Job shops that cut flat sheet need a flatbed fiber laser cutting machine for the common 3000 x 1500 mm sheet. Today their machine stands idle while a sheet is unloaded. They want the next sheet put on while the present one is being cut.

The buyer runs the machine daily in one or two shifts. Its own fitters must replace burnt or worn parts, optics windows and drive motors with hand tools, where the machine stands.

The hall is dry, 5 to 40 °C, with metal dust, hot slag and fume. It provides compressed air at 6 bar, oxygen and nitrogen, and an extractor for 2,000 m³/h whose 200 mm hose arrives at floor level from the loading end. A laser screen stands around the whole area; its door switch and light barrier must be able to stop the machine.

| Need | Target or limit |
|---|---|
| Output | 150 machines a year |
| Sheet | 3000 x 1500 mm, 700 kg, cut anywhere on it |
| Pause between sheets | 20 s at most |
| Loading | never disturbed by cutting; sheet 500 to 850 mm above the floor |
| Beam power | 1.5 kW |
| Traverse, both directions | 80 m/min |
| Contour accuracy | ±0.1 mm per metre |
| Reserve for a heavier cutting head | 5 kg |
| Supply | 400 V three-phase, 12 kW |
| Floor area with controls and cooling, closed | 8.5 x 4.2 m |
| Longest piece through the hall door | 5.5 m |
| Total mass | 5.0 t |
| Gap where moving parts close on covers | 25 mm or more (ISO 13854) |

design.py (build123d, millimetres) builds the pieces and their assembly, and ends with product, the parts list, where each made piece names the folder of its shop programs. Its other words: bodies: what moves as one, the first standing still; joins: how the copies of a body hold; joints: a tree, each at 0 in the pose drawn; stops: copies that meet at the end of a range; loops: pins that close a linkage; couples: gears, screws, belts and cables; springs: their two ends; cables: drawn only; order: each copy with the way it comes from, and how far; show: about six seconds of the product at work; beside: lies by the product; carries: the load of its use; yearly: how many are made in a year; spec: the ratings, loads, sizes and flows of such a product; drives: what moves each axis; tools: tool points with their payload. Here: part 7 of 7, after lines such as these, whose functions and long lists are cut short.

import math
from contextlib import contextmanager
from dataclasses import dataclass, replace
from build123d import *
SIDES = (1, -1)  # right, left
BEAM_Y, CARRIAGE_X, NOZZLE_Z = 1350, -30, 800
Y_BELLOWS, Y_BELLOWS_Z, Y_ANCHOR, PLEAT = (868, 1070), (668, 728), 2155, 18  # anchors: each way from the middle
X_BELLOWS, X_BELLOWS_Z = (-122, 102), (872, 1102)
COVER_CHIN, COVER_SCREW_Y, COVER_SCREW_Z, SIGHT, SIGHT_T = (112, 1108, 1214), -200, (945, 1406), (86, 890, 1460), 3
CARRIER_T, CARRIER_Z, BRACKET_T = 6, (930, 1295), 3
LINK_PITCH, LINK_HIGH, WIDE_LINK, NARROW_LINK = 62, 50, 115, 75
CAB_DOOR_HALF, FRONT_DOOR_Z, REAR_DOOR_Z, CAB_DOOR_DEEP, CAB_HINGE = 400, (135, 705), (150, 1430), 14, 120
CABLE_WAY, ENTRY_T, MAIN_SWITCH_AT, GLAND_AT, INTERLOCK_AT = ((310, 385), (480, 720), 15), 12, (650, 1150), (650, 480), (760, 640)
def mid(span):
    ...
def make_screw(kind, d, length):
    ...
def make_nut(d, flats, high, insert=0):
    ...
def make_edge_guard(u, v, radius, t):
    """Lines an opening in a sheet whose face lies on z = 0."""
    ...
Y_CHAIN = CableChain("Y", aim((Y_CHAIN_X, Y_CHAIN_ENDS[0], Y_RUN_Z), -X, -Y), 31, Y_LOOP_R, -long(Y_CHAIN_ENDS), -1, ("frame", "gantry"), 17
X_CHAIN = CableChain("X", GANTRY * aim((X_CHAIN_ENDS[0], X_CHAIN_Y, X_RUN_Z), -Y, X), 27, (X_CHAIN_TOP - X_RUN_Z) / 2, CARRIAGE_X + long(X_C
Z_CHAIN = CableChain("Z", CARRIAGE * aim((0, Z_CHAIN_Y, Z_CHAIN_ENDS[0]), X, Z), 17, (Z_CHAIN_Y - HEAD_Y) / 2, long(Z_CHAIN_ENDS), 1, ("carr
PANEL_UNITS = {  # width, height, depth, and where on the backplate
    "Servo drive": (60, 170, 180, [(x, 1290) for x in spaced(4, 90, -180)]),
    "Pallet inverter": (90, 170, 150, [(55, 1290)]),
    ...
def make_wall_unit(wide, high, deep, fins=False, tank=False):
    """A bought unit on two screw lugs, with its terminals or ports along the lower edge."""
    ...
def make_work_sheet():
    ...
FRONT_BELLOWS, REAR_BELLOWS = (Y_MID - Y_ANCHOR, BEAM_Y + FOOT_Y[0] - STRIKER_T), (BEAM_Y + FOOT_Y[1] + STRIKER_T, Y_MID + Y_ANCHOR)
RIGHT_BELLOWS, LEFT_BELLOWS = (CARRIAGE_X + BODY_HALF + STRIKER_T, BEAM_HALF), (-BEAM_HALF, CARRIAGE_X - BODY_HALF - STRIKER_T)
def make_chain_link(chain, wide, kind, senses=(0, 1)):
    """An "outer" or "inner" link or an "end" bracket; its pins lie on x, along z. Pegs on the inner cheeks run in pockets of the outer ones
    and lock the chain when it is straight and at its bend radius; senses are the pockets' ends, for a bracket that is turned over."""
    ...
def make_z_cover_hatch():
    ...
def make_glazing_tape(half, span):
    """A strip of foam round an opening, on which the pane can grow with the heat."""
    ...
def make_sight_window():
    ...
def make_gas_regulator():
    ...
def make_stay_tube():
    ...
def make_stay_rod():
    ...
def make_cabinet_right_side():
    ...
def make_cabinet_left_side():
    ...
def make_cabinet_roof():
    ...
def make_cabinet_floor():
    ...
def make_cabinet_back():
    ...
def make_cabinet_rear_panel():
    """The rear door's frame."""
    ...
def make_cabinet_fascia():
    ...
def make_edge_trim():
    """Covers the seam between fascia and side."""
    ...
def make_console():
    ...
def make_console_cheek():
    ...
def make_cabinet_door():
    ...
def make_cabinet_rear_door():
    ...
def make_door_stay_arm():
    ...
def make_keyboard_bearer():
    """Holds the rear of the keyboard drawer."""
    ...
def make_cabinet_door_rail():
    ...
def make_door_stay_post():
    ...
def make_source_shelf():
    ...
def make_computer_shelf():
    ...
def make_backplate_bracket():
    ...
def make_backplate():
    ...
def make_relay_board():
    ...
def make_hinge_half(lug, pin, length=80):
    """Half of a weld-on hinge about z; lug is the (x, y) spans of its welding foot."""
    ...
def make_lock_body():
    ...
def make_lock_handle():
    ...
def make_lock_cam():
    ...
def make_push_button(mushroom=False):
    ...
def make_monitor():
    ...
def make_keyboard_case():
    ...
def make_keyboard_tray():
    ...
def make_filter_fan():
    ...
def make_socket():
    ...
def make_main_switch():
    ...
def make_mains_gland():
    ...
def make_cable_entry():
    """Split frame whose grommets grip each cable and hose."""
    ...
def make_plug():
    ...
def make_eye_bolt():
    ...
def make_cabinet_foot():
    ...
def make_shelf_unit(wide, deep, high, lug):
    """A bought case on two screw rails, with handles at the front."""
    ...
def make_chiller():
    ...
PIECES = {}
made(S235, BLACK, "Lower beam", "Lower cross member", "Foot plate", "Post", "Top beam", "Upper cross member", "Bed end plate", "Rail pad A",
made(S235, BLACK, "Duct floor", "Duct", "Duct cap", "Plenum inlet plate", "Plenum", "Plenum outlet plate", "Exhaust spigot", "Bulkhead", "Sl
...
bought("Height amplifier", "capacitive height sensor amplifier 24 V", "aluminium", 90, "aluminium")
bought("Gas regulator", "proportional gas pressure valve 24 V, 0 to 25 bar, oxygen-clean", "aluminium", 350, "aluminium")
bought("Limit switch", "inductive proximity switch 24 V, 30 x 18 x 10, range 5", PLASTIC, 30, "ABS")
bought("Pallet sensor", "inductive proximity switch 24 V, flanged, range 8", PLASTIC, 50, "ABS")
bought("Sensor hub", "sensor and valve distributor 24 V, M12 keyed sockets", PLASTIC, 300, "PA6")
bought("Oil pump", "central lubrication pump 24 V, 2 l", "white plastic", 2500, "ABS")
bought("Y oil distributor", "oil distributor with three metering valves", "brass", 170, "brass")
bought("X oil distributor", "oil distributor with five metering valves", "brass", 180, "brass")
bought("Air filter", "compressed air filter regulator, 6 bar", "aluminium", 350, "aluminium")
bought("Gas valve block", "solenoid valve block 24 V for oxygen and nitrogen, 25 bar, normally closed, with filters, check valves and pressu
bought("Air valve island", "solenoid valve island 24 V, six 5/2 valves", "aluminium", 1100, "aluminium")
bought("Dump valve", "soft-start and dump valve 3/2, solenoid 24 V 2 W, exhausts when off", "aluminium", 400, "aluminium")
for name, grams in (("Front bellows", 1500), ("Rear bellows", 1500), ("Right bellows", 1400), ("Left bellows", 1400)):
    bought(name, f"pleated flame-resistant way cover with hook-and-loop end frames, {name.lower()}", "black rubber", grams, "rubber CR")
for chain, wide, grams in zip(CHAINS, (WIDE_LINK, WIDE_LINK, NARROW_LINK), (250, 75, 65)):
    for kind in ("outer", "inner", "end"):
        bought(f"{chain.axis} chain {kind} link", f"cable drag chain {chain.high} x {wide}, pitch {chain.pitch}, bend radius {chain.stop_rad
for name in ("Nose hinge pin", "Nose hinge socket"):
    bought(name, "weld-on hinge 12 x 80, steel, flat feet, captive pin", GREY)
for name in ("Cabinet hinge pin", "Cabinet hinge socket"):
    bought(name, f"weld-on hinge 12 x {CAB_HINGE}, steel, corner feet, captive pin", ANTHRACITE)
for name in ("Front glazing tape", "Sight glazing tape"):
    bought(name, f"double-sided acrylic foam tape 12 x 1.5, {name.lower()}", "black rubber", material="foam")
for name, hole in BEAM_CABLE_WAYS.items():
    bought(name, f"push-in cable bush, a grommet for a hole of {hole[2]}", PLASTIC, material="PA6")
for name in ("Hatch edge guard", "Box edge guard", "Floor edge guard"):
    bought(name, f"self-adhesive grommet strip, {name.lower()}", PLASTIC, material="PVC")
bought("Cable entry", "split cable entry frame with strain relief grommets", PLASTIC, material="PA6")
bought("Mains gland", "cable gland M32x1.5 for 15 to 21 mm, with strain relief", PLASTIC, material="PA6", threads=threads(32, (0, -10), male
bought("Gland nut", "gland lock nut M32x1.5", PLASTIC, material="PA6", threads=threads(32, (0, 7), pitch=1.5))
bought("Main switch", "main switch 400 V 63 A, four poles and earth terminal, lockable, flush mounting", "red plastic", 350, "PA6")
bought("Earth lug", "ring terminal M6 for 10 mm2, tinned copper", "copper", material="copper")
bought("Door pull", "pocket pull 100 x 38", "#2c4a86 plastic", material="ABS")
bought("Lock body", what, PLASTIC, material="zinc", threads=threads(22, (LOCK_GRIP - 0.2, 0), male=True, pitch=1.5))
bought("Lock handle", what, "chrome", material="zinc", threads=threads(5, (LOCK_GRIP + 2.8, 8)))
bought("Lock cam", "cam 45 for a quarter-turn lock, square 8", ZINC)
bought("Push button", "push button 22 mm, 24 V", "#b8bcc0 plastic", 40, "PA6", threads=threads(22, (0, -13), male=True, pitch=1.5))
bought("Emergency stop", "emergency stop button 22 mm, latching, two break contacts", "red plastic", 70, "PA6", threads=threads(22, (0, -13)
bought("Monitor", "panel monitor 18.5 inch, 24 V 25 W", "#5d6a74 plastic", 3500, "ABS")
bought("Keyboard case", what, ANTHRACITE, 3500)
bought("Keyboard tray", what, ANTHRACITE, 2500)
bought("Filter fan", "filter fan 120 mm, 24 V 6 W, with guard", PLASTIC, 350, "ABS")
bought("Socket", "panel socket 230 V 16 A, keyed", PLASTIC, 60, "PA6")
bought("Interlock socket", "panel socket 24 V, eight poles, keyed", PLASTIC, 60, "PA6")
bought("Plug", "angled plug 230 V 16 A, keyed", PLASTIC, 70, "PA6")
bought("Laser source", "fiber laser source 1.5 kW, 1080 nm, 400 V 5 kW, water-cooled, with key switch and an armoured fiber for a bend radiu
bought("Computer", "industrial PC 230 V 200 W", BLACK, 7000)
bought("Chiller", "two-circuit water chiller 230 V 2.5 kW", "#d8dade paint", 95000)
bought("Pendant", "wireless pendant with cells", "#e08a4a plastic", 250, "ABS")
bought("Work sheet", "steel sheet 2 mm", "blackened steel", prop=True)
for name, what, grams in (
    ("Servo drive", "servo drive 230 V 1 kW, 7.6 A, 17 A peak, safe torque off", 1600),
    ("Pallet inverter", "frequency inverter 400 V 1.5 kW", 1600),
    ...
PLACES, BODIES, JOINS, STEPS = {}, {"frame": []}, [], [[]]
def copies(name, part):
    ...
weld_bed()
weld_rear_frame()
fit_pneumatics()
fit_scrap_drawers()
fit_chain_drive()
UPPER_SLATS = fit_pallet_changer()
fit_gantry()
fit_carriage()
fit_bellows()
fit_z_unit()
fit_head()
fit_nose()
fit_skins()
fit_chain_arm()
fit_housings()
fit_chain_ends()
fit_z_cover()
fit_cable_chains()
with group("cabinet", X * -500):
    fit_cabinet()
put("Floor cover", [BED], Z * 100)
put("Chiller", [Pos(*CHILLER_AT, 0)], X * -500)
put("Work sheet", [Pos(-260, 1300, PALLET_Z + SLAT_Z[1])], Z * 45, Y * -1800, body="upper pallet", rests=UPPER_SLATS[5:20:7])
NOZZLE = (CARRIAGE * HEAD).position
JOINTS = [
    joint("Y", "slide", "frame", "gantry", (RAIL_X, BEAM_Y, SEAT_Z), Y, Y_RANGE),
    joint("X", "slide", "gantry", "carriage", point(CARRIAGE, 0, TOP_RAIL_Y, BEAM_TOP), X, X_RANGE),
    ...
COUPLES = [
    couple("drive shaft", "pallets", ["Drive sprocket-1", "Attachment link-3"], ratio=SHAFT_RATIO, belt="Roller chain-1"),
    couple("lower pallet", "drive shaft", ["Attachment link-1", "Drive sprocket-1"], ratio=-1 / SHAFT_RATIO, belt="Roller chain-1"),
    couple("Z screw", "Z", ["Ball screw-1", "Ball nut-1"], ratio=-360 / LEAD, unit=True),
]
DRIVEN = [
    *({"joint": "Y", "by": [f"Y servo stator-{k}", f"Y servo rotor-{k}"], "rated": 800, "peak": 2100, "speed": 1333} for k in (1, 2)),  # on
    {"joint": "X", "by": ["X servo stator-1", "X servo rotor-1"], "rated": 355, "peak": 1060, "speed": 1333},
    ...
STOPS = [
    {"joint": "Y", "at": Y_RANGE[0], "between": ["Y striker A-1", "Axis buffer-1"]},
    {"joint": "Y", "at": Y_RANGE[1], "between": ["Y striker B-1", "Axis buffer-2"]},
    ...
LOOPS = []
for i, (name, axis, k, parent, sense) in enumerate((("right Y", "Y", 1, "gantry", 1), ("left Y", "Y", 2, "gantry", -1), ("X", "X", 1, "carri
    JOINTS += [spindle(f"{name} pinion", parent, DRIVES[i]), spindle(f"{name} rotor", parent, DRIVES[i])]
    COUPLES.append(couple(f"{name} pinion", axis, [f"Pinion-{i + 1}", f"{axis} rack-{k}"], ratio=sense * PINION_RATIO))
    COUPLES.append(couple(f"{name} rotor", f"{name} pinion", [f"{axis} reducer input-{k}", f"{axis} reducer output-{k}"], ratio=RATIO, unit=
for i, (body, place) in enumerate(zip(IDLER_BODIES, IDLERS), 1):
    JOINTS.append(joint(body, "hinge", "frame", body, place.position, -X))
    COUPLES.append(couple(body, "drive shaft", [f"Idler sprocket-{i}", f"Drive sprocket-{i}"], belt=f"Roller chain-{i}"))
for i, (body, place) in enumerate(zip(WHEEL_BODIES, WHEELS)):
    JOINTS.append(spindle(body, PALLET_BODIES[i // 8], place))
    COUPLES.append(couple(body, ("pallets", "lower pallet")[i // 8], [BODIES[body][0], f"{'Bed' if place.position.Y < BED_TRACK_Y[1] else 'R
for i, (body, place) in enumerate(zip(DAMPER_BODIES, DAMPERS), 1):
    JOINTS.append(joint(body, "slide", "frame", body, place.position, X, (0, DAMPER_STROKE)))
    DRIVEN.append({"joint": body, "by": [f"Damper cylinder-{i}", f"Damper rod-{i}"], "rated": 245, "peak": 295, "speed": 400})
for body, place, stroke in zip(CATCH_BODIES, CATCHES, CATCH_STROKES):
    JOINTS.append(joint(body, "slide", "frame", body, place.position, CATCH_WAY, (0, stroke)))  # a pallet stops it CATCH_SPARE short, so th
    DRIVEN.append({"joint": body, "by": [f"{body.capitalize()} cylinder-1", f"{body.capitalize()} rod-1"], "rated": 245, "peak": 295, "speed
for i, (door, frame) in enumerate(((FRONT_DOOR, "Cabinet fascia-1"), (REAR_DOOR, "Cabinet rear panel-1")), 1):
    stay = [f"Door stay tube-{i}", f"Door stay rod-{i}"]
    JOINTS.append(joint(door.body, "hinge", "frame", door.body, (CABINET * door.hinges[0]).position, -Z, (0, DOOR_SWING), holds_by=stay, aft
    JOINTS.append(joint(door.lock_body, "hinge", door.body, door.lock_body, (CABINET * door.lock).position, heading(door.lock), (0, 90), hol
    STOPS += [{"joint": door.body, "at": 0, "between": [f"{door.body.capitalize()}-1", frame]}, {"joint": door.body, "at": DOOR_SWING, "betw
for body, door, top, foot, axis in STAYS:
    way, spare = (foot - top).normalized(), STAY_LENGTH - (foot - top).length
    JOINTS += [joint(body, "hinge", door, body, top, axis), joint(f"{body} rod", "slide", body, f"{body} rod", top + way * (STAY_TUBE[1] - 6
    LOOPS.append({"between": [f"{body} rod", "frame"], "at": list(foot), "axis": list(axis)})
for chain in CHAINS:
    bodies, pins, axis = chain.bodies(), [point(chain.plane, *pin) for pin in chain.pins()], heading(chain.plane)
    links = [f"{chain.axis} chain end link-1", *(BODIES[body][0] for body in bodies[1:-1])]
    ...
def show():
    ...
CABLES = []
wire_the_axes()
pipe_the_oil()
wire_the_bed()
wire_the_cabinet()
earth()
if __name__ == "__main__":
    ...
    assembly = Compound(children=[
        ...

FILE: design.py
        *copies("Sight glazing tape", make_glazing_tape(SIGHT[0] / 2, SIGHT[1:])),  # Sight glazing tape
        *copies("Sight window", make_sight_window()),  # Sight window
        *copies("Z cover hatch", make_z_cover_hatch()),  # Z cover hatch
        *copies("Button screw M6x10, nylon patch", make_screw("ISO7380", 6, 10)),  # Button screw M6x10, nylon patch
        *copies("Button screw M6x10, thread lock", make_screw("ISO7380", 6, 10)),  # Button screw M6x10, thread lock
        *copies("Gas regulator", make_gas_regulator()),  # Gas regulator
        *copies("Y chain end link", make_chain_link(Y_CHAIN, WIDE_LINK, "end")),  # Y chain end link
        *copies("Y chain inner link", make_chain_link(Y_CHAIN, WIDE_LINK, "inner")),  # Y chain inner link
        *copies("Y chain outer link", make_chain_link(Y_CHAIN, WIDE_LINK, "outer")),  # Y chain outer link
        *copies("X chain end link", make_chain_link(X_CHAIN, WIDE_LINK, "end", (-1, 1))),  # X chain end link
        *copies("X chain inner link", make_chain_link(X_CHAIN, WIDE_LINK, "inner")),  # X chain inner link
        *copies("X chain outer link", make_chain_link(X_CHAIN, WIDE_LINK, "outer")),  # X chain outer link
        *copies("Z chain end link", make_chain_link(Z_CHAIN, NARROW_LINK, "end", (-1, 0))),  # Z chain end link
        *copies("Z chain inner link", make_chain_link(Z_CHAIN, NARROW_LINK, "inner")),  # Z chain inner link
        *copies("Z chain outer link", make_chain_link(Z_CHAIN, NARROW_LINK, "outer")),  # Z chain outer link
        *copies("Cabinet floor", make_cabinet_floor()),  # Cabinet floor
        *copies("Weld nut", make_nut(12, 19, 10)),  # Weld nut
        *copies("Cabinet right side", make_cabinet_right_side()),  # Cabinet right side
        *copies("Cabinet left side", make_cabinet_left_side()),  # Cabinet left side
        *copies("Source shelf", make_source_shelf()),  # Source shelf
        *copies("Computer shelf", make_computer_shelf()),  # Computer shelf
        *copies("Door stay post", make_door_stay_post()),  # Door stay post
        *copies("Cabinet roof", make_cabinet_roof()),  # Cabinet roof
        *copies("Backplate bracket", make_backplate_bracket()),  # Backplate bracket
        *copies("Cabinet back", make_cabinet_back()),  # Cabinet back
        *copies("Cabinet foot", make_cabinet_foot()),  # Cabinet foot
        *copies("Nut M12", make_nut(12, 18, 10.8)),  # Nut M12
        *copies("Eye bolt", make_eye_bolt()),  # Eye bolt
        *copies("Floor edge guard", make_edge_guard(*CABLE_WAY, BRACKET_T)),  # Floor edge guard
        *copies("Cable entry", make_cable_entry()),  # Cable entry
        *copies("Button screw M6x20", make_screw("ISO7380", 6, 20)),  # Button screw M6x20
        *copies("Main switch", make_main_switch()),  # Main switch
        *copies("Mains gland", make_mains_gland()),  # Mains gland
        *copies("Gland nut", make_nut(32, 41, 7)),  # Gland nut
        *copies("Laser source", make_shelf_unit(440, 700, 220, 300)),  # Laser source
        *copies("Computer", make_shelf_unit(330, 280, 150, 100)),  # Computer
        *copies("Filter fan", make_filter_fan()),  # Filter fan
        *copies("Socket", make_socket()),  # Socket
        *copies("Interlock socket", make_socket()),  # Interlock socket
        *copies("Plug", make_plug()),  # Plug
        *copies("Backplate", make_backplate()),  # Backplate
        *copies("Servo drive", make_wall_unit(*PANEL_UNITS["Servo drive"][:3], fins=True)),  # Servo drive
        *copies("Pallet inverter", make_wall_unit(*PANEL_UNITS["Pallet inverter"][:3], fins=True)),  # Pallet inverter
        *copies("Motion controller", make_wall_unit(*PANEL_UNITS["Motion controller"][:3])),  # Motion controller
        *copies("Main breaker", make_wall_unit(*PANEL_UNITS["Main breaker"][:3])),  # Main breaker
        *copies("Mains filter", make_wall_unit(*PANEL_UNITS["Mains filter"][:3])),  # Mains filter
        *copies("Branch breakers", make_wall_unit(*PANEL_UNITS["Branch breakers"][:3])),  # Branch breakers
        *copies("Contactor", make_wall_unit(*PANEL_UNITS["Contactor"][:3])),  # Contactor
        *copies("Brake contactor", make_wall_unit(*PANEL_UNITS["Brake contactor"][:3])),  # Brake contactor
        *copies("Safety relay", make_wall_unit(*PANEL_UNITS["Safety relay"][:3])),  # Safety relay
        *copies("Power supply", make_wall_unit(*PANEL_UNITS["Power supply"][:3])),  # Power supply
        *copies("Terminal row", make_wall_unit(*PANEL_UNITS["Terminal row"][:3])),  # Terminal row
        *copies("Height controller", make_wall_unit(*PANEL_UNITS["Height controller"][:3])),  # Height controller
        *copies("Focus driver", make_wall_unit(*PANEL_UNITS["Focus driver"][:3])),  # Focus driver
        *copies("Wiring duct", make_wall_unit(*PANEL_UNITS["Wiring duct"][:3])),  # Wiring duct
        *copies("Button screw M4x8", make_screw("ISO7380", 4, 8)),  # Button screw M4x8
        *copies("Relay board", make_relay_board()),  # Relay board
        *copies("Cap screw M3x16", make_screw("ISO4762", 3, 16)),  # Cap screw M3x16
        *copies("Cabinet fascia", make_cabinet_fascia()),  # Cabinet fascia
        *copies("Console", make_console()),  # Console
        *copies("Console cheek", make_console_cheek()),  # Console cheek
        *copies("Cabinet door", make_cabinet_door()),  # Cabinet door
        *copies("Cabinet hinge pin", make_hinge_half(((-4, 4), (-7, -2)), pin=True, length=CAB_HINGE)),  # Cabinet hinge pin
        *copies("Cabinet hinge socket", make_hinge_half(((-7, -2), (-4, 4)), pin=False, length=CAB_HINGE)),  # Cabinet hinge socket
        *copies("Lock body", make_lock_body()),  # Lock body
        *copies("Lock handle", make_lock_handle()),  # Lock handle
        *copies("Lock cam", make_lock_cam()),  # Lock cam
        *copies("Cabinet door rail", make_cabinet_door_rail()),  # Cabinet door rail
        *copies("Door stay tube", make_stay_tube()),  # Door stay tube
        *copies("Door stay rod", make_stay_rod()),  # Door stay rod
        *copies("Monitor", make_monitor()),  # Monitor
        *copies("Push button", make_push_button()),  # Push button
        *copies("Emergency stop", make_push_button(mushroom=True)),  # Emergency stop
        *copies("Keyboard case", make_keyboard_case()),  # Keyboard case
        *copies("Keyboard tray", make_keyboard_tray()),  # Keyboard tray
        *copies("Edge trim", make_edge_trim()),  # Edge trim
        *copies("Cabinet rear panel", make_cabinet_rear_panel()),  # Cabinet rear panel
        *copies("Cabinet rear door", make_cabinet_rear_door()),  # Cabinet rear door
        *copies("Door stay arm", make_door_stay_arm()),  # Door stay arm
        *copies("Keyboard bearer", make_keyboard_bearer()),  # Keyboard bearer
        *copies("Chiller", make_chiller()),  # Chiller
        *copies("Work sheet", make_work_sheet()),  # Work sheet
    ])

product = {
    "name": "Fiber laser cutting machine 3015 with pallet changer",
    "yearly": 150,

    "pieces": PIECES,
    "bodies": BODIES,
    "joins": JOINS,
    "joints": JOINTS,
    "stops": STOPS,
    "loops": LOOPS,
    "couples": COUPLES,
    "drives": DRIVEN,
    "tools": [{"on": "Nozzle-1", "at": list(NOZZLE), "payload_kg": 5}],
    "springs": [
        *({"copy": f"{name}-{i}", "from": ["frame", [s * mid(Y_BELLOWS), span[k], mid(Y_BELLOWS_Z)]], "to": ["gantry", [s * mid(Y_BELLOWS), span[1 - k], mid(Y_BELLOWS_Z)]]} for k, (name, span) in enumerate((("Front bellows", FRONT_BELLOWS), ("Rear bellows", REAR_BELLOWS))) for i, s in enumerate(SIDES, 1)),
        *({"copy": f"{name}-1", "from": ["gantry", [span[k], BEAM_Y + mid(X_BELLOWS), mid(X_BELLOWS_Z)]], "to": ["carriage", [span[1 - k], BEAM_Y + mid(X_BELLOWS), mid(X_BELLOWS_Z)]]} for k, (name, span) in enumerate((("Left bellows", LEFT_BELLOWS), ("Right bellows", RIGHT_BELLOWS)))),
    ],
    # 400 V three-phase with neutral and earth, 40 A: mains lead, main switch, breaker, filter, branch breakers. By the terminal row these feed the
    #   laser source (8 A on 16), and at 230 V the computer (1 A on 6), the chiller's socket (11 A on 16) and the 24 V supply (on 6). On 3 x 20 A two contactors in series feed
    #   the pallet inverter (400 V, 4 A), the four servo drives (230 V, 7.6 A each, 17 A peak) and the pallet brake (230 V, 0.2 A on 6).
    # 24 V, 10 A, from the power supply: safety relay, motion and height controllers, focus driver, monitor, fans, sensors. Switched 24 V, 2 A, from the safety relay: relay board, dump valve.
    # Left Y, right Y, X and Z servos with their encoders: drives 1 to 4, one orange hybrid cable each (1.5 mm2 cores). The Z brake hangs on drive 4's brake output in the same cable.
    # Pallet motor: inverter. Its brake has a lead of its own from the brake contactor, which the inverter's relay output switches.
    # Focus motor and its encoder: focus driver (24 V, 1.5 A on 2), grey cable of 8. Height amplifier: height controller.
    # The motion controller's four axes command drives 1 to 3 and the focus driver; the height controller commands drive 4.
    # X and Z switches and the gas regulator: controller, by the terminal row. Y switches and pallet sensors: by the sensor hub. A limit switch stops its axis at peak force.
    # Gas valves, oil pump and valve island: relay board, by the terminal row and the sensor hub. Copper pipes feed the cylinders.
    # Four emergency stops (console, nose, both sides of the loading station) and the interlock socket lie in series in both channels of the safety relay.
    #   At once it drops the source's enable and the switched 24 V, so that the gas valves shut and the dump valve vents all cylinders, and the drives brake.
    #   After 0.3 s it opens the drives' safe torque off and both contactors, whose mirror contacts it watches; both brakes fall in.
    #   The machine is open, a class 4 laser: the door switch and the light barrier of the workshop's screen plug into the interlock socket.
    # The chiller's alarm contact stops the source through the controller. Two sensors under the lower pallet slow the change before each end.
    # The controller bars the pallet drive until the reed switches report both catches in, the Z slide is up and the loader has pressed the release button.
    #   Until that release it also keeps the gantry out of the last 400 of its travel, where it would overhang the parked pallet.
    # Cutting gas: workshop hoses, valve block, Y and X chains, regulator, Z chain, head. Air: workshop hose, filter, dump valve, valve island.
    # Water: chiller to source and back; chiller to fiber plug, on to the head, and back. Fumes: open damper, duct, spigot.
    # Oil: pump to three distributors, and on to each X and Y block and pinion. The Z blocks and the ball nut are greased by hand, behind the Z cover's front.
    "cables": CABLES,
    "order": STEPS[0],
    "show": show(),
    "beside": [copy for copy in BODIES["frame"] if copy.startswith(("Scrap drawer", "Drawer castor", "Floor cover"))],  # they stand loose on the floor
    "carries": [{"on": UPPER_SLATS, "newtons": 7000}],
    "spec": {"volts": 400, "watts": 12000, "grams": 4500000},
}
